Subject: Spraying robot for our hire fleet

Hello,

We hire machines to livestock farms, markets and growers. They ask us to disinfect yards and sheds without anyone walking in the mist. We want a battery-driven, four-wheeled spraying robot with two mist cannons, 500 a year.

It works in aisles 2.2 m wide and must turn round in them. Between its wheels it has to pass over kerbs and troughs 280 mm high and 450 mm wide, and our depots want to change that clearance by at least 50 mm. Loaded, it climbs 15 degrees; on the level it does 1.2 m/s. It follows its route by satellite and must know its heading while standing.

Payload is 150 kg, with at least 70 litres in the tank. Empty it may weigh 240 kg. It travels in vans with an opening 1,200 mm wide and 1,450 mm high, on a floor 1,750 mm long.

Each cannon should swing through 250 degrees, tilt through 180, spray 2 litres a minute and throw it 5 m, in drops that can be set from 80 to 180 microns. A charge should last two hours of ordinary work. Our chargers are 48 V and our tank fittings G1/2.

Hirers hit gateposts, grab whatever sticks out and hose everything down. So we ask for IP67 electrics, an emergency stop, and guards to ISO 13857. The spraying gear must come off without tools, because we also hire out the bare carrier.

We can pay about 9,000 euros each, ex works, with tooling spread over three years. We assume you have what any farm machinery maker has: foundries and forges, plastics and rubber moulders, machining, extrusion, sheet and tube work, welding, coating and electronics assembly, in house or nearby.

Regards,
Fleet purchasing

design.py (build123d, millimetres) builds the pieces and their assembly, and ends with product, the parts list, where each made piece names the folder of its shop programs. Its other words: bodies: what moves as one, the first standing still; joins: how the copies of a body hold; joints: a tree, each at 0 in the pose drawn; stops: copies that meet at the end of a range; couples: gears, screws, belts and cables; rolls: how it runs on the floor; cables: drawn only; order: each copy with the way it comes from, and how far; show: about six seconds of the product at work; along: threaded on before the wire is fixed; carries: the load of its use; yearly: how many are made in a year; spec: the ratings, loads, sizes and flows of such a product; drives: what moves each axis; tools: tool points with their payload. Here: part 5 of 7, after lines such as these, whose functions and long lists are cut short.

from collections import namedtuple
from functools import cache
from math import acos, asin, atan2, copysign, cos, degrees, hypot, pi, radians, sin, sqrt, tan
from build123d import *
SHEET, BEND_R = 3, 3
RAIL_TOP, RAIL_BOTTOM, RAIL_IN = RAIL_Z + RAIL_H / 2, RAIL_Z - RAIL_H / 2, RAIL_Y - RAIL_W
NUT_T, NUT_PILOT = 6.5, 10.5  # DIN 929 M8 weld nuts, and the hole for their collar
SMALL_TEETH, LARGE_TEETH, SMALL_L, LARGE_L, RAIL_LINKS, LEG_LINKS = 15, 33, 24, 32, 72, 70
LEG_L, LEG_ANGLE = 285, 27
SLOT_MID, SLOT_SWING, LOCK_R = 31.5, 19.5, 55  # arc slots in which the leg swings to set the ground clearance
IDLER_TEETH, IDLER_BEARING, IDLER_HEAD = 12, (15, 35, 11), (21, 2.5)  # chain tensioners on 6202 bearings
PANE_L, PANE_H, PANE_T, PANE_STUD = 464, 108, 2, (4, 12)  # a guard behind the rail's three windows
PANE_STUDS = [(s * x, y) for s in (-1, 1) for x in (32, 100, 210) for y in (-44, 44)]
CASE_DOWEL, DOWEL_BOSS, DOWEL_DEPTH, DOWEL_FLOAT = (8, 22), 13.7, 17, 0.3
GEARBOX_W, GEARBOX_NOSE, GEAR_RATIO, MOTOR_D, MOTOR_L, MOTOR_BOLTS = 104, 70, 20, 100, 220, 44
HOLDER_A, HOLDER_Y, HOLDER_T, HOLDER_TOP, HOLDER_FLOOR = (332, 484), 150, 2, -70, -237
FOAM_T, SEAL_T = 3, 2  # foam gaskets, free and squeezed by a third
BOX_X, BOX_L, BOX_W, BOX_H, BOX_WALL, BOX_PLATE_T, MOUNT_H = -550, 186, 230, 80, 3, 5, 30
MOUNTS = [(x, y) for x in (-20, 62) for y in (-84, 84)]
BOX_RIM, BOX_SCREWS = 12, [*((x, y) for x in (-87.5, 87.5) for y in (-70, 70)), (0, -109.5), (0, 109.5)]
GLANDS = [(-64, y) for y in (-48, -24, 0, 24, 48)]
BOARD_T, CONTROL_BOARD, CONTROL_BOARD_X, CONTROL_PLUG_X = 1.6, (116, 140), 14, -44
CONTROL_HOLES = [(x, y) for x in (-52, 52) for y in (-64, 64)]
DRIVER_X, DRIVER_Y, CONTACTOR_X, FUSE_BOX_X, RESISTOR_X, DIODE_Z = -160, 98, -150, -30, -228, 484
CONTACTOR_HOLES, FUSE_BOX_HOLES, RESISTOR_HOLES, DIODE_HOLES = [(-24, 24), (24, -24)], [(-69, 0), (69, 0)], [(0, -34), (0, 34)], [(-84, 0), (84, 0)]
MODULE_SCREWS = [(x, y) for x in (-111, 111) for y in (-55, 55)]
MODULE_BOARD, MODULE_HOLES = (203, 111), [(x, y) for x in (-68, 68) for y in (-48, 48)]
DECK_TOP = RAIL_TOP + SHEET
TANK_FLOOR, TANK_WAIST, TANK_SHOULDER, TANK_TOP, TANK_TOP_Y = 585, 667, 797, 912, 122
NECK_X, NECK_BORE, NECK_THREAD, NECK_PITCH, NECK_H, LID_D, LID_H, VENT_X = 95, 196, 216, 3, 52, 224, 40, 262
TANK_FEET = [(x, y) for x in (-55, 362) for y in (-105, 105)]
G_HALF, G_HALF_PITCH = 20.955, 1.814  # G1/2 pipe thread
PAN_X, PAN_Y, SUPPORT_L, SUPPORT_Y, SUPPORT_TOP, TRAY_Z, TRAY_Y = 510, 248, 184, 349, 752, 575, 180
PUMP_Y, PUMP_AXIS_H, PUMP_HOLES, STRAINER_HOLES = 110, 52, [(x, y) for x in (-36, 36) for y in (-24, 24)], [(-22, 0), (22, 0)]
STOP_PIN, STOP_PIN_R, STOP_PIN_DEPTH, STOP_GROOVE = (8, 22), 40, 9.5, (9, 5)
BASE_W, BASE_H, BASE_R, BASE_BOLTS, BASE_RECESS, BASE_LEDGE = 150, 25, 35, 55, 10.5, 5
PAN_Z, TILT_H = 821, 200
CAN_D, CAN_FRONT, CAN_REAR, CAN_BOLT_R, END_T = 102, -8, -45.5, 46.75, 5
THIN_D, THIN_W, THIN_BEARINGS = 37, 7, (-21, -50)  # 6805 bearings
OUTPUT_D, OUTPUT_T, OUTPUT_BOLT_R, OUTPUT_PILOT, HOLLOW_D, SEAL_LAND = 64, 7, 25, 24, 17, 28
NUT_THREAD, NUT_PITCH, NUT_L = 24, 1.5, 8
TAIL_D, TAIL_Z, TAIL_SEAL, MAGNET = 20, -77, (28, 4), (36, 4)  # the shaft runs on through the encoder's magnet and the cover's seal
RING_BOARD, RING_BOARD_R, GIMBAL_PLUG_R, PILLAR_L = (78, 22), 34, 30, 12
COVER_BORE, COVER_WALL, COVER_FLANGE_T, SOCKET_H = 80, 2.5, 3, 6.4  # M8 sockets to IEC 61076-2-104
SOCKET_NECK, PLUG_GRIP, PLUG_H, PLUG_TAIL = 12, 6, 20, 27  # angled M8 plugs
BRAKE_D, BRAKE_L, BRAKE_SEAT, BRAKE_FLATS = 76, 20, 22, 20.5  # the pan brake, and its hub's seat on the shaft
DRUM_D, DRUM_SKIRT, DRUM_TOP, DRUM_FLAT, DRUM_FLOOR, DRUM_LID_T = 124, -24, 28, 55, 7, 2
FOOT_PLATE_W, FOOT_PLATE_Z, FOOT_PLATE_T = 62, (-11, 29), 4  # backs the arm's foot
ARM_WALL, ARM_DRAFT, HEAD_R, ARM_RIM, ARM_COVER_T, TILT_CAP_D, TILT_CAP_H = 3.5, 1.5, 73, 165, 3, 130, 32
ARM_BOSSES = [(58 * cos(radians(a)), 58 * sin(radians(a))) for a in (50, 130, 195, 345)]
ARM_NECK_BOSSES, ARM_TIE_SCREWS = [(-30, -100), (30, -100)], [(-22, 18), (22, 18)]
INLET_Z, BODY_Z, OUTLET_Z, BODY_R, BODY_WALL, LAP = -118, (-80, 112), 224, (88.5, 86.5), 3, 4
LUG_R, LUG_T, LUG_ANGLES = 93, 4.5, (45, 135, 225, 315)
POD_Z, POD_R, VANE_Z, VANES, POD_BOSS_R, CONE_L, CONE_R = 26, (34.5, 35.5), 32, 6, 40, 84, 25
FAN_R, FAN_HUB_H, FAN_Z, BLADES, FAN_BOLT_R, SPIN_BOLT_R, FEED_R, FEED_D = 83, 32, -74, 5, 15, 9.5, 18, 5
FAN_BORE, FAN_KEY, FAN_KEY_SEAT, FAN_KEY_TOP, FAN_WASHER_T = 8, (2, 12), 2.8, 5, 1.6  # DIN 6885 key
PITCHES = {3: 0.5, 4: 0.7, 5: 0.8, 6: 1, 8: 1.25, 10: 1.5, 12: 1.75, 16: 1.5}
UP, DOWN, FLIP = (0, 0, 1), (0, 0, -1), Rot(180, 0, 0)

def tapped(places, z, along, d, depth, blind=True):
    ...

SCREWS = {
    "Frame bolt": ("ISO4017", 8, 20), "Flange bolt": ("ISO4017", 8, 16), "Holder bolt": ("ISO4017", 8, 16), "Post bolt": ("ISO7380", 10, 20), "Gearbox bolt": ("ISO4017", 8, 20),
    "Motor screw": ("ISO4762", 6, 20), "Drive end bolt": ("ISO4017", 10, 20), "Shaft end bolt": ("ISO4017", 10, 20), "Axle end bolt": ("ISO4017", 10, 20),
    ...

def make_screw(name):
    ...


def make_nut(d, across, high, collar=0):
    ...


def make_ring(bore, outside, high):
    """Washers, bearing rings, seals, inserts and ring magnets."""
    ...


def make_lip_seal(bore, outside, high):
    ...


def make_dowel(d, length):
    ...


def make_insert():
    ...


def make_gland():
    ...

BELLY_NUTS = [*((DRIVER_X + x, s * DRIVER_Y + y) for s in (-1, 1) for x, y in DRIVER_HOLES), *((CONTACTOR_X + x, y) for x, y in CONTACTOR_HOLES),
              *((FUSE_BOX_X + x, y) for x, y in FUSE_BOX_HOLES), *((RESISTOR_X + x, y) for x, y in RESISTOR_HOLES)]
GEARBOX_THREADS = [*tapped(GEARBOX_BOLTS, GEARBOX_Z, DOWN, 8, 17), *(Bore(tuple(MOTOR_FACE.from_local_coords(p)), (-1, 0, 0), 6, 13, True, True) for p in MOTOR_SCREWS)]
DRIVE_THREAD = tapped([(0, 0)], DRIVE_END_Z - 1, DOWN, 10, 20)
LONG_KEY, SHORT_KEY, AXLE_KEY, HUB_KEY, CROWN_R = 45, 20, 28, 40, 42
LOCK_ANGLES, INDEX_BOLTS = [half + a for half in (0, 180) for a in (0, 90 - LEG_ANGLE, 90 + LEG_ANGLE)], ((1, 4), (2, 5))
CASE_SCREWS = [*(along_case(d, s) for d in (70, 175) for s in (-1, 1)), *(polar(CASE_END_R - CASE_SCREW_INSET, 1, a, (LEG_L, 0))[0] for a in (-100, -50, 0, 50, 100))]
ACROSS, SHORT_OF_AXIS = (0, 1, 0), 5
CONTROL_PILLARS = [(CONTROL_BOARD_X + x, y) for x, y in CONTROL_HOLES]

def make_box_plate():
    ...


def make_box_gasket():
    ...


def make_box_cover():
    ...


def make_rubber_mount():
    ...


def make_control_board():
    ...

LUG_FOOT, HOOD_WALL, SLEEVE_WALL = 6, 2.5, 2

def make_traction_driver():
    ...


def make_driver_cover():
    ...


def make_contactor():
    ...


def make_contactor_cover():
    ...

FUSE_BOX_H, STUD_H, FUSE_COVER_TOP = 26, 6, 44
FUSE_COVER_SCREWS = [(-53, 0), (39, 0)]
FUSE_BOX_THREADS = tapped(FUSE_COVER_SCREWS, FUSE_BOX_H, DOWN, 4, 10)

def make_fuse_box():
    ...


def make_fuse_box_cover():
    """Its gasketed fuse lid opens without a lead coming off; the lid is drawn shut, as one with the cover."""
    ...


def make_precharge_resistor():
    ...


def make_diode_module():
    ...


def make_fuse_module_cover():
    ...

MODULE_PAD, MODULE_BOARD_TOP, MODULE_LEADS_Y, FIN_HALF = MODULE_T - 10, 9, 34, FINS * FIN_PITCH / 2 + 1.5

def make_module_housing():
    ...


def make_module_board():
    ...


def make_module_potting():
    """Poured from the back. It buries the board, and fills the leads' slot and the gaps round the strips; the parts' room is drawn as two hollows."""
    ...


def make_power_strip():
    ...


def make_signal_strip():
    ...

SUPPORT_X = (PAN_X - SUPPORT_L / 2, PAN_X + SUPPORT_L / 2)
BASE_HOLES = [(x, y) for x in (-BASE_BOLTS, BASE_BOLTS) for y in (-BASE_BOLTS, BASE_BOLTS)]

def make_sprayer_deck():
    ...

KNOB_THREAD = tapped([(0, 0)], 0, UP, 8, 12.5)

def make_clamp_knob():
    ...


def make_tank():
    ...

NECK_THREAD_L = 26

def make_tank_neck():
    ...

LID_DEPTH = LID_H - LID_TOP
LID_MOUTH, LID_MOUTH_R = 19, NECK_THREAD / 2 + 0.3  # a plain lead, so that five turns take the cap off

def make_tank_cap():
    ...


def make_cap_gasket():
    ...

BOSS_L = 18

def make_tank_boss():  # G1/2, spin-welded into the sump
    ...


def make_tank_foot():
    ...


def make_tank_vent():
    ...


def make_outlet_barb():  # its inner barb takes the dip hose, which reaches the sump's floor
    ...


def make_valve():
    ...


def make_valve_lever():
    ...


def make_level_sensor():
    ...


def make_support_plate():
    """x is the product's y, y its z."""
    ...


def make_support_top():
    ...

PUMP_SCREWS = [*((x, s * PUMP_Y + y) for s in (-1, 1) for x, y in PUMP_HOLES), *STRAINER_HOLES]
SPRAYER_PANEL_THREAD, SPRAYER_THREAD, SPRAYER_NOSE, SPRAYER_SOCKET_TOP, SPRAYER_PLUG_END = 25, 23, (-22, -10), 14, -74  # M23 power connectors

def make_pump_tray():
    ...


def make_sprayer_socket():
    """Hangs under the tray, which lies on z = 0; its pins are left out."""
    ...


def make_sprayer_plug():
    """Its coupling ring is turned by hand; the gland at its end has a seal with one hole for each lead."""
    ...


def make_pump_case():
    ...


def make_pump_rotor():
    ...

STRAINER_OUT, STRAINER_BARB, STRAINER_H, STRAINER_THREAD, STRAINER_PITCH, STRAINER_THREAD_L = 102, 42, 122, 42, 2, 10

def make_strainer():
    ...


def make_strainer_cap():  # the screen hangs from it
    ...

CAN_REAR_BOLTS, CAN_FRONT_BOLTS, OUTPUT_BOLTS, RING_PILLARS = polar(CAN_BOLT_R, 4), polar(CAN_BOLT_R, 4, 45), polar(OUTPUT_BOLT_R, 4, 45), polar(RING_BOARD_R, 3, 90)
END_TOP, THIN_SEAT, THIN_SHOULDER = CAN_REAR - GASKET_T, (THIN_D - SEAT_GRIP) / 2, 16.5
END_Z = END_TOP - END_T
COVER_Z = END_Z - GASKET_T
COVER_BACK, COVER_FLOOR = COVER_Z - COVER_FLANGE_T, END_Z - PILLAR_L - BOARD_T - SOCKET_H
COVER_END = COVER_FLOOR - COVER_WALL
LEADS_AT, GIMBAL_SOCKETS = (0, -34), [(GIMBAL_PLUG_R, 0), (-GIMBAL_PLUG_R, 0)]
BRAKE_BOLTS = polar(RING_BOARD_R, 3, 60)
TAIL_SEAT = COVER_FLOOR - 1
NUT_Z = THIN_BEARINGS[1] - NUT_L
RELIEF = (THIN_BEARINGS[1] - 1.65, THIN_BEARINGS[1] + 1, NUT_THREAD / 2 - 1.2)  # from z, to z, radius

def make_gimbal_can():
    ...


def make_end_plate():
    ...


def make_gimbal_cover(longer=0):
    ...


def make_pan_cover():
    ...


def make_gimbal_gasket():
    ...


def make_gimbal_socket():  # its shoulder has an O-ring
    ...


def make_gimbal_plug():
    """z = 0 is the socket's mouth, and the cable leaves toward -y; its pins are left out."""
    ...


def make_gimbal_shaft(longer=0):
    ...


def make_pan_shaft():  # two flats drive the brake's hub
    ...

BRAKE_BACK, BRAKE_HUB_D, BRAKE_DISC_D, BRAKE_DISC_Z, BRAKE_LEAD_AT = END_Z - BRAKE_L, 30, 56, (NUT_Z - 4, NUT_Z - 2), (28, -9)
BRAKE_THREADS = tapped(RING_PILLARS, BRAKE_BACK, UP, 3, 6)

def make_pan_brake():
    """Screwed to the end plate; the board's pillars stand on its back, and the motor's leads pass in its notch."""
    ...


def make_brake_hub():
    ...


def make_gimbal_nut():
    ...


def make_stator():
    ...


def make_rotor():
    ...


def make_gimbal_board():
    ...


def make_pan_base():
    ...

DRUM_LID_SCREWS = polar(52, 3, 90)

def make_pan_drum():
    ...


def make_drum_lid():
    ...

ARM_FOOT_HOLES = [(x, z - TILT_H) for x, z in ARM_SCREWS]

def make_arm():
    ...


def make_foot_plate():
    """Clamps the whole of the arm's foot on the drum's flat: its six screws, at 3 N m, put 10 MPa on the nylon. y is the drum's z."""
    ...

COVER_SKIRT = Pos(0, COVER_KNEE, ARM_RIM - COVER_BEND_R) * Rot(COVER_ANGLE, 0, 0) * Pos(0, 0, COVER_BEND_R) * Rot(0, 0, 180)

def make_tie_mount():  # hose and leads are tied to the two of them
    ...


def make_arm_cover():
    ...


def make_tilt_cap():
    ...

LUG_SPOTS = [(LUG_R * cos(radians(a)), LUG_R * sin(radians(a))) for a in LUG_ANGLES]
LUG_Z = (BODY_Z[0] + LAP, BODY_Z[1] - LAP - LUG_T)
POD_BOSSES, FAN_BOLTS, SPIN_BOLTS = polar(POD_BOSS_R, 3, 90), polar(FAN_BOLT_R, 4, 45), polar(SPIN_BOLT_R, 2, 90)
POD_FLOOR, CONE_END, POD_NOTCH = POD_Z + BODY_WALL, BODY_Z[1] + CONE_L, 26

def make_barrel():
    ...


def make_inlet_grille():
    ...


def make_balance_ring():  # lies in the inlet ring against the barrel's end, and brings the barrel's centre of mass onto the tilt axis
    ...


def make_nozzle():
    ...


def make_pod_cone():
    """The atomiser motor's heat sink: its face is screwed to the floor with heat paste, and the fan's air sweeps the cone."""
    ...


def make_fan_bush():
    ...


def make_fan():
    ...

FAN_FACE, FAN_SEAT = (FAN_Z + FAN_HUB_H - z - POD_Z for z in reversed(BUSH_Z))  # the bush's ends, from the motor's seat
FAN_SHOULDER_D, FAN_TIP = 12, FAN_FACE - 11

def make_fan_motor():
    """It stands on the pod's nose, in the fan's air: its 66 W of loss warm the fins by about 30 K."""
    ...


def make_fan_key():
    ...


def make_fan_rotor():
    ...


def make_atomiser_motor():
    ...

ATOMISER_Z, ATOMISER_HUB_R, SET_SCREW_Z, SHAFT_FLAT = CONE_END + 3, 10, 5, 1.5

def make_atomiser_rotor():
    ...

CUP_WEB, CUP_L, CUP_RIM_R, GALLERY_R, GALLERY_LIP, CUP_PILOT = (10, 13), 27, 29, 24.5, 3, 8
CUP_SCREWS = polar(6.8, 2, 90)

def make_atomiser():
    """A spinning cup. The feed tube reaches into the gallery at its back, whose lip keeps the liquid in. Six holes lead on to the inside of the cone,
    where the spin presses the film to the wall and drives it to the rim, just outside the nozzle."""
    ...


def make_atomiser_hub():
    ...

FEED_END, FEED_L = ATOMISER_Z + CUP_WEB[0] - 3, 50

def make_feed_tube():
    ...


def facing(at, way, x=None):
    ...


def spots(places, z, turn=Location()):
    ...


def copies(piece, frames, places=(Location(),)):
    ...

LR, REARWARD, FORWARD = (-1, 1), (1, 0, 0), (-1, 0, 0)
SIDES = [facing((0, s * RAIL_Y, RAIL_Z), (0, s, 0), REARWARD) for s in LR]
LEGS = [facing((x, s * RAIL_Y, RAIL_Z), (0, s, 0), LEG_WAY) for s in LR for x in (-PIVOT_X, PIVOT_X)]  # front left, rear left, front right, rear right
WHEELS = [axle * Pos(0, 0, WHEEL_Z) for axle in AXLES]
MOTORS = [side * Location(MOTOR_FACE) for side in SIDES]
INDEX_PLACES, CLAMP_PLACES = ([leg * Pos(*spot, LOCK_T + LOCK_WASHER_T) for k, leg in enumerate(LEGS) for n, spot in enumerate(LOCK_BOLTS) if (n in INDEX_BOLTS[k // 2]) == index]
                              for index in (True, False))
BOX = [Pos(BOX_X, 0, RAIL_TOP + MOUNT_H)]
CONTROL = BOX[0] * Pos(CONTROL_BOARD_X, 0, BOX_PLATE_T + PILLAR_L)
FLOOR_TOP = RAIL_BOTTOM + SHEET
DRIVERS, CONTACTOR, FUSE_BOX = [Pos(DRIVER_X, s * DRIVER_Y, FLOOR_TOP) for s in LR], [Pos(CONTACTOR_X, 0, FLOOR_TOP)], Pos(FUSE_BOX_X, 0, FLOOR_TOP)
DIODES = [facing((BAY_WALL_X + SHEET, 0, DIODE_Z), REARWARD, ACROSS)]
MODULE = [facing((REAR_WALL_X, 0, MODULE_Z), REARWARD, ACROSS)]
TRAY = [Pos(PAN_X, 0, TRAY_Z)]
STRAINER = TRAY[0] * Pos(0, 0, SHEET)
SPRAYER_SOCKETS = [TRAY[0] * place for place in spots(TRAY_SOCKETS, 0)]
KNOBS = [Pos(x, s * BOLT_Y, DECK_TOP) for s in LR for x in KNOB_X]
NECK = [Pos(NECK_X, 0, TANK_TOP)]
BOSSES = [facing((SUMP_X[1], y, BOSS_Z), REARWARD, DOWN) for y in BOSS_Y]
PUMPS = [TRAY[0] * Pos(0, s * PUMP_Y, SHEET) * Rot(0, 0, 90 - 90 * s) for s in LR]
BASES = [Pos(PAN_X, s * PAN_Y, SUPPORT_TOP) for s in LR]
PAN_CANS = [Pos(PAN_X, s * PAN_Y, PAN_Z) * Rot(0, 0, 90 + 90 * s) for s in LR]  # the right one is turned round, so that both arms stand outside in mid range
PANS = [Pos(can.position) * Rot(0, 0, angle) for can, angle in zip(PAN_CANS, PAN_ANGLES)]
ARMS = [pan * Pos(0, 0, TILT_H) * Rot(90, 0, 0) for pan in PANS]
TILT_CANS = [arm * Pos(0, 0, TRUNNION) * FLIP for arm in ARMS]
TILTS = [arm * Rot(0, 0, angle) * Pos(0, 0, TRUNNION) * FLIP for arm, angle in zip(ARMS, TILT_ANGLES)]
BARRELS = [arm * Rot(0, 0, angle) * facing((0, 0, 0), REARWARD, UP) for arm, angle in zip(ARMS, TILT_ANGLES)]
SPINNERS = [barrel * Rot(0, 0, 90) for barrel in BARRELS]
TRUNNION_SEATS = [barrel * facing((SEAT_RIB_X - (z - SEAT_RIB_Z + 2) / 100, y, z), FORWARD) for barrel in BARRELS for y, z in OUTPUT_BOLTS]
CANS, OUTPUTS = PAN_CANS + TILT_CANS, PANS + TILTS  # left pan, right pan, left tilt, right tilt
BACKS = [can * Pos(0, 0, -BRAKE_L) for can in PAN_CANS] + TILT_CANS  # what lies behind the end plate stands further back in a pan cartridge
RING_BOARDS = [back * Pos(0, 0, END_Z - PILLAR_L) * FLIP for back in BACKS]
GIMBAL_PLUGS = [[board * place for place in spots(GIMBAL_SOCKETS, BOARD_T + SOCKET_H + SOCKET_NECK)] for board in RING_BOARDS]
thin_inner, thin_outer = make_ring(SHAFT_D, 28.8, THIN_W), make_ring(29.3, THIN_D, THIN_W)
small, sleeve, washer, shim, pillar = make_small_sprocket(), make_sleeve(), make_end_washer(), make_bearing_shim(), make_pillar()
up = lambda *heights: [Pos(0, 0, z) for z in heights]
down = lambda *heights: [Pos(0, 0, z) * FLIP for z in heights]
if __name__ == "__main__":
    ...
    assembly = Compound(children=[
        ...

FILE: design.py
        BOX[0] * make_box_plate(),  # Box plate-1
        BOX[0] * Pos(0, 0, BOX_PLATE_T) * make_box_gasket(),  # Box gasket-1
        BOX[0] * Pos(0, 0, BOX_PLATE_T + SEAL_T) * make_box_cover(),  # Box cover-1
        *copies(make_screw("Box screw"), BOX, spots(BOX_SCREWS, BOX_PLATE_T + SEAL_T + BOX_WALL)),  # Box screw
        *copies(make_rubber_mount(), BOX, spots(MOUNTS, -MOUNT_H)),  # Rubber mount
        *copies(make_screw("Mount screw"), BOX, spots(MOUNTS, -MOUNT_H - SHEET, FLIP)),  # Mount screw
        *copies(make_ring(6.4, 12, 1.6), BOX, spots(MOUNTS, BOX_PLATE_T)),  # Box sealing washer
        *copies(make_screw("Sealed mount screw"), BOX, spots(MOUNTS, BOX_PLATE_T + 1.6)),  # Sealed mount screw
        *copies(make_gland(), BOX, spots(GLANDS, 0, FLIP)),  # Gland
        *copies(pillar, BOX, spots(CONTROL_PILLARS, BOX_PLATE_T)),  # Control pillar
        CONTROL * make_control_board(),  # Control board-1
        *copies(make_screw("Control board screw"), [CONTROL], spots(CONTROL_HOLES, BOARD_T)),  # Control board screw
        *copies(make_traction_driver(), DRIVERS),  # Traction driver
        *copies(make_driver_cover(), DRIVERS),  # Driver cover
        CONTACTOR[0] * make_contactor(),  # Contactor-1
        CONTACTOR[0] * make_contactor_cover(),  # Contactor cover-1
        FUSE_BOX * make_fuse_box(),  # Fuse box-1
        FUSE_BOX * make_fuse_box_cover(),  # Fuse box cover-1
        *copies(make_screw("Fuse cover screw"), [FUSE_BOX], spots(FUSE_COVER_SCREWS, FUSE_COVER_TOP)),  # Fuse cover screw
        Pos(RESISTOR_X, 0, FLOOR_TOP) * make_precharge_resistor(),  # Precharge resistor-1
        DIODES[0] * make_diode_module(),  # Fuse module-1
        DIODES[0] * make_fuse_module_cover(),  # Fuse module cover-1
        *copies(make_screw("Driver screw"), [*spots(BELLY_NUTS, FLOOR_TOP + LUG_FOOT), *(DIODES[0] * p for p in spots(DIODE_HOLES, LUG_FOOT))]),  # Driver screw
        MODULE[0] * make_module_housing(),  # Module housing-1
        MODULE[0] * Pos(0, 0, MODULE_BOARD_TOP - BOARD_T) * make_module_board(),  # Module board-1
        MODULE[0] * Pos(0, 0, MODULE_BOARD_TOP) * make_power_strip(),  # Power strip-1
        MODULE[0] * Pos(0, 0, MODULE_BOARD_TOP) * make_signal_strip(),  # Signal strip-1
        MODULE[0] * make_module_potting(),  # Module potting-1
        *copies(make_screw("Module board screw"), MODULE, spots(MODULE_HOLES, MODULE_BOARD_TOP - BOARD_T, FLIP)),  # Module board screw
        *copies(make_screw("Module screw"), MODULE, spots(MODULE_SCREWS, -SHEET, FLIP)),  # Module screw
        Pos(0, 0, RAIL_TOP) * make_sprayer_deck(),  # Sprayer deck-1
        *copies(make_clamp_knob(), KNOBS),  # Clamp knob
        *copies(make_screw("Knob stud"), KNOBS, up(KNOB_THREAD[0].depth)),  # Knob stud
        Location() * make_tank(),  # Tank-1
        NECK[0] * make_tank_neck(),  # Tank neck-1
        NECK[0] * Pos(0, 0, NECK_H + SEAL_T - FOAM_T) * make_cap_gasket(),  # Cap gasket-1
        NECK[0] * Pos(0, 0, NECK_H + SEAL_T - LID_DEPTH) * make_tank_cap(),  # Tank cap-1
        Pos(VENT_X, 0, TANK_TOP) * make_tank_vent(),  # Tank vent-1
        *copies(make_tank_boss(), BOSSES),  # Tank boss
        BOSSES[0] * Pos(0, 0, BOSS_L) * make_outlet_barb(),  # Outlet barb-1
        BOSSES[1] * Pos(0, 0, BOSS_L) * make_level_sensor(),  # Level sensor-1
        *copies(make_tank_foot(), spots(TANK_FEET, DECK_TOP)),  # Tank foot
        *copies(make_insert(), spots(TANK_FEET, DECK_TOP, FLIP)),  # Foot insert
        *copies(make_screw("Tank screw"), spots(TANK_FEET, RAIL_TOP, FLIP)),  # Tank screw
        *copies(make_support_plate(), [facing((x, 0, 0), REARWARD, ACROSS) for x in (SUPPORT_X[0], SUPPORT_X[1] - SHEET)]),  # Support plate
        Pos(PAN_X, 0, SUPPORT_TOP - SHEET) * make_support_top(),  # Support top-1
        TRAY[0] * make_pump_tray(),  # Pump tray-1
        *copies(make_sprayer_socket(), SPRAYER_SOCKETS),  # Sprayer socket
        *copies(make_nut(SPRAYER_PANEL_THREAD, 30, 5), SPRAYER_SOCKETS, up(SHEET)),  # Sprayer socket nut
        *copies(make_sprayer_plug(), SPRAYER_SOCKETS),  # Sprayer plug
        *copies(make_pump_case(), PUMPS),  # Pump
        *copies(make_pump_rotor(), PUMPS),  # Pump rotor
        STRAINER * make_strainer(),  # Strainer-1
        STRAINER * Pos(0, 0, STRAINER_H) * make_strainer_cap(),  # Strainer cap-1
        STRAINER * FLIP * make_valve(),  # Valve-1
        STRAINER * FLIP * make_valve_lever(),  # Valve lever-1
        *copies(make_screw("Pump screw"), TRAY, spots(PUMP_SCREWS, 0, FLIP)),  # Pump screw
        *copies(make_pan_base(), BASES),  # Pan base
        *copies(make_screw("Base screw"), BASES, spots(BASE_HOLES, -SHEET, FLIP)),  # Base screw
        *copies(make_gimbal_can(), CANS),  # Gimbal can
        *copies(make_dowel(*STOP_PIN), CANS, spots([(STOP_PIN_R, 0)], CAN_FRONT - STOP_PIN_DEPTH)),  # Stop pin
        *copies(make_end_plate(), CANS),  # End plate
        *copies(make_gimbal_gasket(), CANS, up(END_TOP, COVER_Z)),  # Gimbal gasket
        *copies(make_pan_cover(), PAN_CANS),  # Pan cover
        *copies(make_gimbal_cover(), TILT_CANS),  # Gimbal cover
        *copies(make_pan_brake(), PAN_CANS),  # Pan brake
        *copies(make_brake_hub(), PANS),  # Brake hub
        *copies(make_screw("Brake screw"), PAN_CANS, spots(BRAKE_BOLTS, BRAKE_BACK, FLIP)),  # Brake screw
        *copies(make_lip_seal(TAIL_D, *TAIL_SEAL), BACKS, down(TAIL_SEAT)),  # Tail seal
        *copies(make_gimbal_socket(), RING_BOARDS, spots(GIMBAL_SOCKETS, BOARD_T)),  # Gimbal socket
        *copies(make_nut(8, 11, 2.5), BACKS, spots(GIMBAL_SOCKETS, COVER_END, FLIP)),  # Socket nut
        *copies(make_gimbal_plug(), [place for pair in GIMBAL_PLUGS for place in pair]),  # Gimbal plug
        *copies(make_screw("Pan can screw"), PAN_CANS, spots(CAN_REAR_BOLTS, COVER_BACK - BASE_LEDGE, FLIP)),  # Pan can screw
        *copies(make_screw("End plate screw"), TILT_CANS, spots(CAN_REAR_BOLTS, COVER_BACK, FLIP)),  # End plate screw
        *copies(make_screw("Tilt can screw"), TILT_CANS, spots(CAN_FRONT_BOLTS, CAN_FRONT + ARM_WALL)),  # Tilt can screw
        *copies(make_stator(), CANS),  # Gimbal stator
        *copies(make_rotor(), OUTPUTS),  # Gimbal rotor
        *copies(make_pan_shaft(), PANS),  # Pan shaft
        *copies(make_gimbal_shaft(), TILTS),  # Gimbal shaft
        *copies(thin_outer, CANS, up(*THIN_BEARINGS)),  # Gimbal bearing outer
        *copies(thin_inner, OUTPUTS, up(*THIN_BEARINGS)),  # Gimbal bearing inner
        *copies(make_lip_seal(SEAL_LAND, THIN_D, 4), CANS, up(CAN_FRONT - 5)),  # Gimbal seal
        *copies(make_gimbal_nut(), OUTPUTS, up(NUT_Z)),  # Gimbal nut
        *copies(make_ring(TAIL_D + 0.1, *MAGNET), [pan * Pos(0, 0, -BRAKE_L) for pan in PANS] + TILTS, down(NUT_Z)),  # Encoder magnet
        *copies(pillar, BACKS, spots(RING_PILLARS, END_Z, FLIP)),  # Gimbal pillar
        *copies(make_gimbal_board(), RING_BOARDS),  # Gimbal board
        *copies(make_screw("Ring board screw"), BACKS, spots(RING_PILLARS, END_Z - PILLAR_L - BOARD_T, FLIP)),  # Ring board screw
        *copies(make_pan_drum(), PANS),  # Pan drum
        *copies(make_screw("Drum screw"), PANS, spots(OUTPUT_BOLTS, DRUM_FLOOR)),  # Drum screw
        *copies(make_drum_lid(), PANS, up(DRUM_TOP)),  # Drum lid
        *copies(make_screw("Drum lid screw"), PANS, spots(DRUM_LID_SCREWS, DRUM_TOP + DRUM_LID_T)),  # Drum lid screw
        *copies(make_arm(), ARMS),  # Arm
        *copies(make_foot_plate(), ARMS, [Pos(0, -TILT_H, DRUM_FLAT + ARM_WALL)]),  # Foot plate
        *copies(make_screw("Arm screw"), ARMS, spots(ARM_FOOT_HOLES, DRUM_FLAT + ARM_WALL + FOOT_PLATE_T)),  # Arm screw
        *copies(make_arm_cover(), ARMS),  # Arm cover
        *copies(make_tie_mount(), [arm * COVER_SKIRT for arm in ARMS], spots(ARM_TIE_SCREWS, 0)),  # Tie mount
        *copies(make_screw("Tie mount screw"), [arm * COVER_SKIRT for arm in ARMS], spots(ARM_TIE_SCREWS, ARM_COVER_T)),  # Tie mount screw
        *copies(make_screw("Arm cover screw"), ARMS, spots(ARM_NECK_BOSSES, ARM_RIM + ARM_COVER_T)),  # Arm cover screw
        *copies(make_tilt_cap(), ARMS, up(ARM_RIM + ARM_COVER_T)),  # Tilt cap
        *copies(make_screw("Cap screw"), ARMS, spots(ARM_BOSSES, ARM_RIM + ARM_COVER_T + SHEET)),  # Cap screw
        *copies(make_barrel(), BARRELS),  # Barrel
        *copies(make_ring(4.3, 9, 0.8), TRUNNION_SEATS),  # Trunnion washer
        *copies(make_screw("Trunnion screw"), TRUNNION_SEATS, up(0.8)),  # Trunnion screw
        *copies(make_inlet_grille(), BARRELS),  # Inlet grille
        *copies(make_balance_ring(), BARRELS, up(BODY_Z[0])),  # Balance ring
        *copies(make_nozzle(), BARRELS),  # Nozzle
        *copies(make_screw("Barrel screw"), BARRELS, [*spots(LUG_SPOTS, LUG_Z[0] + LUG_T), *spots(LUG_SPOTS, LUG_Z[1], FLIP)]),  # Barrel screw
        *copies(make_fan_motor(), BARRELS, up(POD_Z)),  # Fan motor
        *copies(make_fan_rotor(), BARRELS, up(POD_Z)),  # Fan rotor
        *copies(make_ring(4.3, 9, 0.8), BARRELS, spots(FAN_BOLTS, POD_FLOOR)),  # Fan motor washer
        *copies(make_screw("Fan motor screw"), BARRELS, spots(FAN_BOLTS, POD_FLOOR + 0.8)),  # Fan motor screw
        *copies(make_fan_key(), BARRELS, up(POD_Z)),  # Fan key
        *copies(make_fan_bush(), BARRELS, down(FAN_Z + FAN_HUB_H)),  # Fan bush
        *copies(make_fan(), BARRELS, down(FAN_Z + FAN_HUB_H)),  # Fan
        *copies(make_ring(6.4, 12, FAN_WASHER_T), BARRELS, down(POD_Z + FAN_FACE)),  # Fan washer
        *copies(make_nut(6, 10, 5.2, 1.8), BARRELS, down(POD_Z + FAN_FACE - FAN_WASHER_T)),  # Fan nut
        *copies(make_pod_cone(), BARRELS),  # Pod cone
        *copies(make_screw("Cone screw"), BARRELS, spots(POD_BOSSES, BODY_Z[1] + SHEET)),  # Cone screw
        *copies(make_atomiser_motor(), BARRELS, up(CONE_END - BODY_WALL)),  # Atomiser motor
        *copies(make_atomiser_rotor(), SPINNERS, up(CONE_END - BODY_WALL)),  # Atomiser rotor
        *copies(make_screw("Atomiser motor screw"), BARRELS, spots(SPIN_BOLTS, CONE_END)),  # Atomiser motor screw
        *copies(make_atomiser_hub(), SPINNERS, up(ATOMISER_Z)),  # Atomiser hub
        *copies(make_atomiser(), SPINNERS, up(ATOMISER_Z)),  # Atomiser
        *copies(make_screw("Atomiser screw"), SPINNERS, spots(CUP_SCREWS, ATOMISER_Z + CUP_WEB[1])),  # Atomiser screw
        *copies(make_screw("Atomiser set screw"), SPINNERS, [facing((x, 0, ATOMISER_Z + SET_SCREW_Z), (x, 0, 0)) for x in (-SHAFT_FLAT - 6, 2 + 6)]),  # Atomiser set screw
        *copies(make_feed_tube(), BARRELS, [Pos(FEED_R, 0, FEED_END) * Rot(90, 0, 0)]),  # Feed tube
    ])


# ================================================================ the product
def unit(k, *names):
    """The copies of the k-th leg, side or cartridge; a name may come with its count for each."""
    pairs = [(n, 1) if isinstance(n, str) else n for n in names]
    return [f"{name}-{k * per + j + 1}" for name, per in pairs for j in range(per)]


def every(name, count, first=0):
    return [f"{name}-{first + j + 1}" for j in range(count)]


def point(frame, *local):
    return [round(v, 3) for v in (frame * Pos(*local)).position]


def way(frame, *local):
    return [round(v, 6) for v in (frame * Pos(*local)).position - frame.position]


def made(folder, material, finish, **more):
    return {"folder": folder, "material": material, "finish": finish, **more}


def bought(name, material, finish, grams, **more):
    return {"bought": name, "material": material, "finish": finish, "grams": grams, **more}


def thread(d, start, end, male=False, pitch=None):
    return {"male": male, "d": d, "pitch": pitch or PITCHES[d], "from": list(start), "to": list(end)}


def threads(holes):
    return [thread(h.d, h.at, Vector(h.at) + Vector(h.along) * h.depth) for h in holes if h.tapped]


STEEL, FRAME_STEEL, SHAFT_STEEL, ALLOY, SHEET_ALLOY, NYLON = "mild steel S235", "structural steel S355", "alloy steel 42CrMo4", "aluminium 6061-T6", "aluminium 5052-H32", "PA6-GF30"
BLACK, RED, DARK, WHITE = "#1b1b1d paint", "#d8281a paint", "#242427 plastic", "#f1f0ea plastic"
GEARBOX = "right-angle hypoid gearbox 20:1, 230 N m peak"
MOTOR = "brushless servo motor 48 V 1.5 kW 3000 rpm with spring brake and encoder"
FRAMELESS = "frameless brushless torque motor 85 mm 24 V 60 W, 1 N m/A"
FAN_MOTOR, SPIN_MOTOR = "sealed brushless fan motor 48 V 400 W 12000 rpm with driver, finned, rear mount", "sealed brushless atomiser motor 48 V 180 W 21000 rpm with driver"
PUMP, WHEEL = "peristaltic pump 2.4 L/min with brushless gear motor 48 V 40 W and driver, barbs of 9 and 5 mm, on brass inserts", "ATV wheel: tyre 16x8-7 on steel rim 7x5.5, 4x90"
VALVE, STRAINER_UNIT = "three-way T-port ball valve, G1/2 male with face seal and two barbs of 11 mm", "suction strainer 80 mesh, G1/2 inlet, two barbs of 9 mm, on brass inserts"
BRAKE = "spring-applied hollow-shaft brake 76 x 20, 4 N m, 24 V 10 W, free of backlash, hub bored to the shaft's flats"
DRIVER_UNIT = "brushless motor controller 48 V 100 A peak, CAN, with enable input, brake output and sealed terminal cover, IP67"
CONTACTOR_UNIT = "sealed DC contactor 200 A, coil 12 V on flying leads, with sealed terminal cover"
FUSE_MODULE_UNIT = "potted dual 80 A fuse and hot-swap switch module 60 V that passes braking current back, with a 10 A fused lead and sealed terminal cover"
FUSE_BOX_UNIT = "five-way fuse box 58 V with minus bar, sealed terminal cover and fuse lid, IP67; MIDI fuses 2 x 60 A, 2 x 25 A and 15 A"
SPRAYER_POLES = "M23, 4 poles of 30 A and 4 of 9 A, IP67"
STOP_UNIT = "emergency stop switch 22 mm, latching, 2 NC, IP67"
PIECES = {
    **{name: made(name.lower().replace(" ", "_"), FRAME_STEEL, BLACK) for name in ("Rail", "Belly", "Front deck", "Front brace", "Leg plate", "Doubler")},
    "Chain guard": made("chain_guard", "stainless steel 304", "stainless steel"), "Pack guide": made("pack_guide", "acetal (POM)", "black plastic"), "Foot plate": made("foot_plate", STEEL, "zinc steel"),
    "Post": made("post", STEEL, BLACK), "Motor plate": made("motor_plate", STEEL, BLACK),
    # sprockets, hubs and shafts are turned from quenched and tempered bar
    **{name: made("small_sprocket", "steel C45", "blackened steel") for name in ("Drive sprocket", "Rail sprocket", "Leg sprocket")},
    "Wheel sprocket": made("wheel_sprocket", "steel C45", "blackened steel"), "Sleeve": made("sleeve", "steel C45", "blackened steel"),
    **{name: made("end_washer", "steel C45", "blackened steel") for name in ("Drive end washer", "Shaft end washer", "Axle end washer")}, "Slot washer": made("slot_washer", FRAME_STEEL, BLACK),
    **{name: made("bearing_shim", "steel C45", "blackened steel") for name in ("Pivot shim", "Axle shim")},
    "Idler": bought(f"idler sprocket 08B-1, {IDLER_TEETH} hardened teeth, on a sealed 6202", "steel", "blackened steel", 85),
    **{name: made(name.lower().replace(" ", "_"), "steel C45", "blackened steel") for name in ("Idler pin", "Leg spacer", "Short spacer", "Long spacer")},
    "Pivot housing": made("pivot_housing", ALLOY, BLACK), "Axle housing": made("axle_housing", ALLOY, BLACK), "Lock ring": made("lock_ring", STEEL, "zinc steel"),
    "Leg gasket": made("leg_gasket", "card", "card"), "Gimbal gasket": made("gimbal_gasket", "card", "card"),
    "Leg case": made("leg_case", "aluminium A380", BLACK), "Pivot cap": made("pivot_cap", "TPE", DARK),
    "Pivot shaft": made("pivot_shaft", SHAFT_STEEL, "blackened steel"), "Axle": made("axle", SHAFT_STEEL, "blackened steel"), "Hub": made("hub", "steel C45", "blackened steel"),
    **{name: made(name.lower().replace(" ", "_"), STEEL, RED) for name in (
        "Side tube", "Nose hoop", "Top hoop", "Guard", "Low bar", "Rear bar", "Cage foot", "Panel strip", "Nose panel", "Light bracket", "Stop bracket", "Latch post", "Latch",
        "Antenna stub", "Handle", "Left holder side", "Right holder side", "Holder floor", "Holder divider")},
    "Handle flange": made("handle_flange", STEEL, RED), "Bumper flange": made("bumper_flange", STEEL, BLACK),
    **{name: made(name.lower().replace(" ", "_"), STEEL, BLACK) for name in ("Bumper", "Bumper stay", "Sprayer deck", "Support plate", "Support top", "Pump tray")},
    **{name: made(name.lower().replace(" ", "_"), "foam", "black rubber") for name in ("Light gasket", "Box gasket", "Cap gasket")},  # closed-cell EPDM
    **{name: made(name.lower().replace(" ", "_"), "FR4", "green plastic") for name in ("Light board", "Control board", "Module board", "Gimbal board")},
    **{name: made(name.lower().replace(" ", "_"), ALLOY, BLACK) for name in ("Antenna knuckle", "Module housing", "Pan base", "Gimbal can", "End plate", "Gimbal cover", "Pan cover", "Pan drum")},
    **{name: made(name.lower().replace(" ", "_"), SHEET_ALLOY, BLACK) for name in ("Box plate", "Drum lid", "Arm cover")},
    **{name: made(name.lower().replace(" ", "_"), NYLON, DARK) for name in ("Arm", "Tilt cap", "Barrel", "Inlet grille", "Nozzle", "Fan")},
    "Pod cone": made("pod_cone", "aluminium A380", BLACK), "Balance ring": made("balance_ring", STEEL, BLACK), "Atomiser hub": made("atomiser_hub", ALLOY, "aluminium"),
    "Lens": made("lens", "PC", "#d5d9dc plastic"), "Box cover": made("box_cover", "ASA", DARK), "Clamp knob": made("clamp_knob", ALLOY, "aluminium"),
    "Tank": made("tank", "HDPE", WHITE), "Tank foot": made("tank_foot", "HDPE", "black plastic"), "Tank boss": made("tank_boss", "HDPE", WHITE),  # G1/2
    "Tank neck": made("tank_neck", "HDPE", WHITE, threads=[thread(NECK_THREAD, (0, 0, NECK_H), (0, 0, NECK_H - NECK_THREAD_L), True, NECK_PITCH)]),
    "Tank cap": made("tank_cap", "HDPE", WHITE, threads=[thread(NECK_THREAD, (0, 0, LID_MOUTH), (0, 0, LID_DEPTH - 3), False, NECK_PITCH)]),
    **{name: made(name.lower().replace(" ", "_"), "stainless steel 303", "stainless steel", threads=[thread(NUT_THREAD, (0, 0, NUT_Z), (0, 0, RELIEF[0]), True, NUT_PITCH)]) for name in ("Gimbal shaft", "Pan shaft")},
    "Fan bush": made("fan_bush", "stainless steel 303", "stainless steel"),
    "Gimbal nut": made("gimbal_nut", "brass C360", "brass", threads=[thread(NUT_THREAD, (0, 0, 0), (0, 0, NUT_L), False, NUT_PITCH)]),
    "Atomiser": made("atomiser", "acetal (POM)", "black plastic"), "Feed tube": made("feed_tube", "stainless steel 304", "stainless steel"),
    **{name: {"bought": f"{standard} {'' if standard == 'TAPPING' else 'M'}{d}x{length}", "finish": "blackened steel" if "idler" in name else "zinc steel" if d >= 8 or name.startswith("Case") else "stainless steel"}
       for name, (standard, d, length) in SCREWS.items()},
    "Weld nut": bought("weld nut DIN 929 M8", "steel", BLACK, 6, threads=[thread(8, (0, 0, -0.9), (0, 0, NUT_T))]),
    "Belly nut": {"bought": "CLINCH M5"}, "Panel nut": {"bought": "CLINCH M5"}, "Fan nut": {"bought": "ISO7040 M6", "finish": "stainless steel"},
    "Wheel nut": {"bought": "ISO7040 M10", "finish": "blackened steel"}, "Wave washer": {"bought": "DIN137 M6"}, "Flange washer": {"bought": "ISO7089 M8"}, "Lock washer": {"bought": "ISO7089 M8"},
    "Idler cover": made("idler_cover", FRAME_STEEL, BLACK), "Fan washer": {"bought": "ISO7089 M6", "finish": "stainless steel"},
    **{name: {"bought": "ISO7089 M4", "finish": "stainless steel"} for name in ("Trunnion washer", "Fan motor washer", "Guard washer")},

    "Guard stud": {"bought": "STUD M{}x{}".format(*PANE_STUD), "finish": BLACK}, "Guard nut": {"bought": "ISO10511 M4", "finish": "stainless steel"},
    "Fan key": bought("parallel key DIN 6885 A {0}x{0}x{1}".format(*FAN_KEY), "steel", "steel", 0.4), "Tie mount": bought("screw-on cable tie mount 16x10x8", "PA6", "black plastic", 1),
    "Box sealing washer": {"bought": "NYLON M6"}, "Light sealing washer": {"bought": "NYLON M3"}, "Light spacer": bought("nylon spacer 3.2x7x2", "PA6", "white plastic", 0.1),
    "Case dowel": {"bought": "ISO2338 {}x{}".format(*CASE_DOWEL)}, "Stop pin": {"bought": "ISO2338 {}x{}".format(*STOP_PIN), "finish": "stainless steel"}, "Foot insert": {"bought": "INSERT M6x12"},
    "Gland": {"bought": "GLAND M16", "finish": "black plastic"},  # each has a rubber insert with one hole for each of its cables; drawn with an open bore
    **{name: bought("push-mount cable tie 4.8 mm for a 6.5 mm hole", "PA6", "black plastic", 2) for name in ("Harness tie", "Cannon tie")},
    **{f"{place} bearing {ring}": {"bought": f"BEARING {size}"} for place, size in (("Axle", 6205), ("Gimbal", 6805)) for ring in ("inner", "outer")},
    # the two chains put 10 kN on a pivot bearing at peak torque, against a static rating of 27; the inner rings' flanges face outward, and the housing is packed with grease
    **{f"Pivot bearing {ring}": bought("cylindrical roller bearing NJ205, 25x52x15", "steel", "steel", grams) for ring, grams in (("inner", 35), ("outer", 105))},
    **{name: bought("shaft seal 40x52x7 DIN 3760", "rubber NBR", "black rubber", 12) for name in ("Pivot seal", "Axle seal")},
    "Gimbal seal": bought("shaft seal 28x37x4", "rubber NBR", "black rubber", 3), "Tail seal": bought("shaft seal 20x28x4", "rubber NBR", "black rubber", 2),
    "Gimbal socket": bought("M8 panel socket for a board, 4 poles 60 V 4 A, IP67", "brass", "chrome", 5, threads=[thread(8, (0, 0, SOCKET_H + SOCKET_NECK), (0, 0, SOCKET_H), True, 1)]),
    "Gimbal plug": bought("angled M8 plug moulded on its cable, 4 poles 60 V 4 A, IP67", "TPU", "black plastic", 6, threads=[thread(8, (0, 0, -PLUG_GRIP), (0, 0, 0), False, 1)]),
    "Sprayer socket": bought(f"panel socket {SPRAYER_POLES}, with pins, potted on its leads", "brass", "chrome", 70, threads=[
        thread(SPRAYER_THREAD, *((0, 0, z) for z in SPRAYER_NOSE), True, 1), thread(SPRAYER_PANEL_THREAD, (0, 0, SPRAYER_SOCKET_TOP), (0, 0, 0), True, 1.5)]),
    "Sprayer socket nut": bought("panel nut M25x1.5", "brass", "chrome", 12, threads=[thread(SPRAYER_PANEL_THREAD, (0, 0, 0), (0, 0, 5), False, 1.5)]),
    "Sprayer plug": bought(f"cable plug {SPRAYER_POLES}, with shrouded sleeve contacts for the live side", "brass", "chrome", 120, threads=[thread(SPRAYER_THREAD, *((0, 0, z) for z in reversed(SPRAYER_NOSE)), False, 1)]),
    "Socket nut": bought("panel nut M8x1", "brass", "chrome", 1, threads=[thread(8, (0, 0, 0), (0, 0, 2.5), False, 1)]),
    **{name: bought(f"parallel key DIN 6885 {form} 8x7x{length}", "steel", "steel", round(0.42 * length)) for name, form, length in (
        ("Drive key", "B", LONG_KEY), ("Pivot key", "B", LONG_KEY), ("Leg sprocket key", "B", SHORT_KEY), ("Wheel sprocket key", "B", AXLE_KEY), ("Hub key", "A", HUB_KEY))},
    "Rail chain": bought(f"roller chain ISO 606 08B-1, {RAIL_LINKS} links", "steel", "blackened steel", 640), "Leg chain": bought(f"roller chain ISO 606 08B-1, {LEG_LINKS} links", "steel", "blackened steel", 620),
    "Gearbox": bought(GEARBOX, "aluminium", "aluminium", 5400, threads=threads(GEARBOX_THREADS)),
    "Gearbox output": bought(GEARBOX, "steel", "steel", 1450, threads=threads(DRIVE_THREAD)), "Gearbox input": bought(GEARBOX, "steel", "steel", 100),
    "Traction motor": bought(MOTOR, "aluminium", "aluminium", 5400), "Traction rotor": bought(MOTOR, "steel", "steel", 1900),
    "Rim": bought(WHEEL, "steel", "#ecebe6 paint", 2300), "Tyre": bought(WHEEL, "rubber NR", "black rubber", 4500),
    "Grommet": bought("rubber grommet for a 32 mm hole", "rubber EPDM", "black rubber", 5), "Tube plug": bought("ribbed tube plug 22 mm", "TPE", "black plastic", 3),
    "Stop switch": bought(STOP_UNIT, "PA6", "black plastic", 50), "Stop button": bought(STOP_UNIT, "PA6", "#e0301e plastic", 20), "Stop contacts": bought(STOP_UNIT, "PA6", "black plastic", 30),
    "Antenna": bought("RTK helix antenna with radio whip, side mount, 5 V", "ASA", "black plastic", 160),
    "Battery pack": bought("lithium battery pack 13S 48 V 18 Ah in a hard case, with protection board and thermistor", "PC-ABS", "#55585c plastic", 6700),
    "Pack socket": bought("blade socket for battery pack 60 V 100 A, blades floating 1.5 mm", "PA6-GF30", "black plastic", 140, threads=threads(tapped([(0, -42), (0, 42)], -HOLDER_T, DOWN, 4, 10))),
    "Rubber mount": bought("rubber mount 25x30, M6 female both ends", "rubber NR", "black rubber", 30, threads=[thread(6, (0, 0, 0), (0, 0, 11)), thread(6, (0, 0, MOUNT_H), (0, 0, MOUNT_H - 11))]),
    **{name: bought("hexagon spacer M3x12, male and female", "brass", "brass", 2.5, threads=[thread(3, (0, 0, 0), (0, 0, -5), True), thread(3, (0, 0, PILLAR_L), (0, 0, PILLAR_L - 7))])
       for name in ("Control pillar", "Gimbal pillar")},
    "Traction driver": bought(DRIVER_UNIT, "aluminium", "aluminium", 950), "Driver cover": bought(DRIVER_UNIT, "PA6-GF30", "black plastic", 30),
    "Contactor": bought(CONTACTOR_UNIT, "PA6-GF30", "black plastic", 430), "Contactor cover": bought(CONTACTOR_UNIT, "PA6-GF30", "black plastic", 25),
    "Fuse module": bought(FUSE_MODULE_UNIT, "aluminium", "black paint", 380), "Fuse module cover": bought(FUSE_MODULE_UNIT, "PA6-GF30", "black plastic", 35),
    "Fuse box": bought(FUSE_BOX_UNIT, "PA6-GF30", "black plastic", 340, threads=threads(FUSE_BOX_THREADS)), "Fuse box cover": bought(FUSE_BOX_UNIT, "PA6-GF30", "black plastic", 55),
    "Precharge resistor": bought("aluminium-clad wirewound resistor 10 ohm 50 W, sealed, on flying leads", "aluminium", "aluminium", 60),
    "Power strip": bought("barrier terminal strip 30 A, 8 ways of 9.5 mm and 2 of 14", "PA6 V0", "black plastic", 60), "Signal strip": bought("barrier terminal strip 14 ways 7.2 mm 15 A", "PA6 V0", "black plastic", 45),
    "Module potting": bought("silicone potting compound", "silicone", "black rubber", 420),
    "Tank vent": bought("spin-weld tank breather 25 mm", "HDPE", WHITE, 35),
    "Outlet barb": bought("tank fitting G1/2 male with face seal and a barb of 11 mm at each end", "PP", "black plastic", 10, threads=[thread(G_HALF, (0, 0, 0), (0, 0, -9), True, G_HALF_PITCH)]),
    "Valve lever": bought(VALVE, "PP", "black plastic", 5), "Valve": bought(VALVE, "PP", "black plastic", 40, threads=[thread(G_HALF, (0, 0, 0), (0, 0, -9), True, G_HALF_PITCH)]),
    "Level sensor": bought("hydrostatic level sensor G1/2 with face seal, 12 V", "stainless steel 316", "stainless steel", 90, threads=[thread(G_HALF, (0, 0, 0), (0, 0, -9), True, G_HALF_PITCH)]),
    "Pump": bought(PUMP, "PA6-GF30", "black plastic", 1150, threads=threads(tapped(PUMP_HOLES, 0, UP, 5, 9))), "Pump rotor": bought(PUMP, "steel", "steel", 150),
    "Strainer": bought(STRAINER_UNIT, "PP", "black plastic", 120, threads=[*threads(tapped(STRAINER_HOLES, 0, UP, 5, 9)), thread(G_HALF, (0, 0, 0), (0, 0, 10), False, G_HALF_PITCH),
                       thread(STRAINER_THREAD, (0, 0, STRAINER_H), (0, 0, STRAINER_H - STRAINER_THREAD_L - 3), False, STRAINER_PITCH)]),
    "Strainer cap": bought(f"strainer's screw cap M{STRAINER_THREAD}x{STRAINER_PITCH} with O-ring, supplied with it", "PP", "black plastic", 40, threads=[thread(STRAINER_THREAD, (0, 0, 0), (0, 0, -STRAINER_THREAD_L), True, STRAINER_PITCH)]),
    "Gimbal stator": bought(FRAMELESS, "steel", "copper", 330), "Gimbal rotor": bought(FRAMELESS, "steel", "steel", 120),
    "Pan brake": bought(BRAKE, "steel", "zinc steel", 420, threads=threads(BRAKE_THREADS)), "Brake hub": bought(BRAKE, "stainless steel 303", "stainless steel", 70),
    "Encoder magnet": bought("two-pole ring magnet 36x20x4, neodymium N35, magnetised across its diameter", "steel", "chrome", 21),
    "Fan motor": bought(FAN_MOTOR, "aluminium", "aluminium", 340, threads=threads(tapped(FAN_BOLTS, 0, DOWN, 4, 7))),
    "Fan rotor": bought(FAN_MOTOR, "steel", "steel", 130, threads=[thread(6, (0, 0, FAN_FACE + 1), (0, 0, FAN_TIP), True)]),
    "Atomiser motor": bought(SPIN_MOTOR, "aluminium", "aluminium", 75, threads=threads(tapped(SPIN_BOLTS, 0, DOWN, 3, 6.5))), "Atomiser rotor": bought(SPIN_MOTOR, "steel", "steel", 30),
}

SIDE_NAMES = ("left", "right")
LEG_NAMES = [f"{end} {side}" for side in SIDE_NAMES for end in ("front", "rear")]
CAN_FIXED = ("Gimbal can", "Stop pin", "End plate", "Gimbal stator", ("Gimbal bearing outer", 2), "Gimbal seal", ("Gimbal pillar", 3), "Gimbal board", ("Ring board screw", 3),
             ("Gimbal gasket", 2), "Tail seal", ("Gimbal socket", 2), ("Socket nut", 2), ("Gimbal plug", 2))
CAN_MOVING = ("Gimbal rotor", ("Gimbal bearing inner", 2), "Gimbal nut", "Encoder magnet")
CAN_SHAFTS, CAN_COVERS = (every(f"Pan {piece}", 2) + every(f"Gimbal {piece}", 2) for piece in ("shaft", "cover"))
BODIES, JOINTS, COUPLES, DRIVES, STOPS, JOINS = {"frame": ["Belly-1"]}, [], [], [], [], []


def hinge(name, on, at, axis, members, **more):
    BODIES[name] = members
    JOINTS.append({"name": name, "type": "hinge", "on": on, "moves": name, "at": at, "axis": axis, **more})


def join(kind, first, *others):
    JOINS.extend([first, other, kind] for other in others)


TRAVEL_AXIS = [0, -1, 0]
for k, side in enumerate(SIDE_NAMES):
    hinge(f"{side} drive", "frame", point(SIDES[k], 0, 0, 0), TRAVEL_AXIS, unit(k, "Gearbox output", "Drive key", ("Drive sprocket", 2), "Drive end washer", "Drive end bolt"))
    hinge(f"{side} motor", "frame", point(MOTORS[k], 0, 0, 0), [1, 0, 0], unit(k, "Traction rotor", "Gearbox input"))
    COUPLES.append({"follows": f"{side} motor", "drive": f"{side} drive", "ratio": GEAR_RATIO, "between": unit(k, "Gearbox input", "Gearbox output"), "unit": True})
    # 4.8 N m rated and 12 peak at the motor, 95% through the gearbox; with the 33:15 leg chains, 251 N m peak at each wheel and 1.5 m/s
    DRIVES.append({"joint": f"{side} drive", "by": unit(k, "Traction motor", "Traction rotor"), "rated": 91, "peak": 228, "speed": 900, "brake": True})
    join("weld", f"Rail-{k + 1}", "Belly-1", "Front deck-1", "Front brace-1", *unit(k, ("Doubler", 2), ("Weld nut", 13)))  # MIG; the nuts are projection welded
    join("press", f"Rail-{k + 1}", *unit(k, ("Guard stud", len(PANE_STUDS))))  # self-clinching
    join("weld", f"Motor plate-{k + 1}", *unit(k, ("Post", 4)))
    join("glue", *unit(k, "Gearbox output", "Drive end bolt"))
for k, name in enumerate(LEG_NAMES):
    low, high = LEG_ANGLE - SLOT_MID - SLOT_SWING, LEG_ANGLE - SLOT_MID + SLOT_SWING
    # set on a jack, all four alike: the two index bolts come out, and the other four are slackened
    index_out = {f"{name} index bolt {n + 1}": 12 * 360 for n in range(2)}
    hinge(f"{name} leg", "frame", point(LEGS[k], 0, 0, 0), [0, 1, 0], unit(
        k, "Pivot housing", "Lock ring", ("Lock bolt", 4), ("Lock washer", 6), "Leg plate", ("Pivot housing screw", 6), "Leg gasket", "Leg case", ("Case screw", len(CASE_SCREWS)), ("Case end screw", 3), "Pivot cap", "Axle housing",
        ("Axle housing screw", 6), ("Pivot bearing outer", 2), ("Axle bearing outer", 2), "Pivot seal", "Axle seal", "Leg chain", ("Case dowel", 2),
        "Leg spacer", "Idler pin", "Idler", "Slot washer", "Leg idler screw"),
        range=[low, high], holds_by=[f"Pivot housing-{k + 1}", f"Rail-{k // 2 + 1}"], after=index_out)
    for n, (bolt, turns) in enumerate(index_out.items()):
        place, BODIES[bolt] = INDEX_PLACES[2 * k + n], [f"Index bolt-{2 * k + n + 1}"]
        JOINTS.append({"name": bolt, "type": "screw", "on": f"{name} leg", "moves": bolt, "at": point(place, 0, 0, 0), "axis": way(place, 0, 0, 1), "pitch": PITCHES[8], "range": [0, turns],
                       "comes_out": True, "holds_by": [*BODIES[bolt], f"Lock washer-{6 * k + INDEX_BOLTS[k // 2][n] + 1}"]})
    STOPS += [{"joint": f"{name} leg", "at": end, "between": [f"Lock bolt-{4 * k + 1}", f"Rail-{k // 2 + 1}"]} for end in (low, high)]
    hinge(f"{name} pivot shaft", f"{name} leg", point(LEGS[k], 0, 0, 0), TRAVEL_AXIS, unit(
        k, "Pivot shaft", ("Pivot bearing inner", 2), ("Pivot shim", 2), "Pivot key", "Leg sprocket key", "Rail sprocket", "Sleeve", "Leg sprocket", ("Shaft end washer", 2), ("Shaft end bolt", 2)))
    hinge(f"{name} wheel", f"{name} leg", point(WHEELS[k], 0, 0, 0), TRAVEL_AXIS, unit(
        k, "Axle", ("Axle bearing inner", 2), ("Axle shim", 2), ("Wheel sprocket key", 2), ("Hub key", 2), "Wheel sprocket", "Hub", ("Axle end washer", 2), ("Axle end bolt", 2),
        ("Wheel stud", 4), "Rim", "Tyre", ("Wheel nut", 4)))
    COUPLES += [{"follows": f"{name} pivot shaft", "drive": f"{SIDE_NAMES[k // 2]} drive", "between": unit(k, "Rail sprocket", "Drive sprocket"), "belt": f"Rail chain-{k + 1}"},
                {"follows": f"{name} wheel", "drive": f"{name} pivot shaft", "between": unit(k, "Wheel sprocket", "Leg sprocket"), "belt": f"Leg chain-{k + 1}"}]
    for place, housing, shaft in (("Pivot", "Pivot housing", "Pivot shaft"), ("Axle", "Axle housing", "Axle")):
        join("press", f"{housing}-{k + 1}", *unit(k, (f"{place} bearing outer", 2), f"{place} seal"))
        join("press", f"{shaft}-{k + 1}", *unit(k, (f"{place} bearing inner", 2)))
    join("snap", *unit(k, "Leg case", "Pivot cap"))
    join("press", f"Leg plate-{k + 1}", *unit(k, ("Case dowel", 2)))
    for nut, screws in (("Pivot shaft", ("Shaft end bolt", 2)), ("Axle", ("Axle end bolt", 2)), ("Hub", ("Wheel stud", 4))):
        join("glue", *unit(k, nut, screws))  # thread locker
    for faces in (("Leg plate", "Pivot housing"), ("Leg case", "Axle housing", "Slot washer")):
        join("glue", *unit(k, *faces))
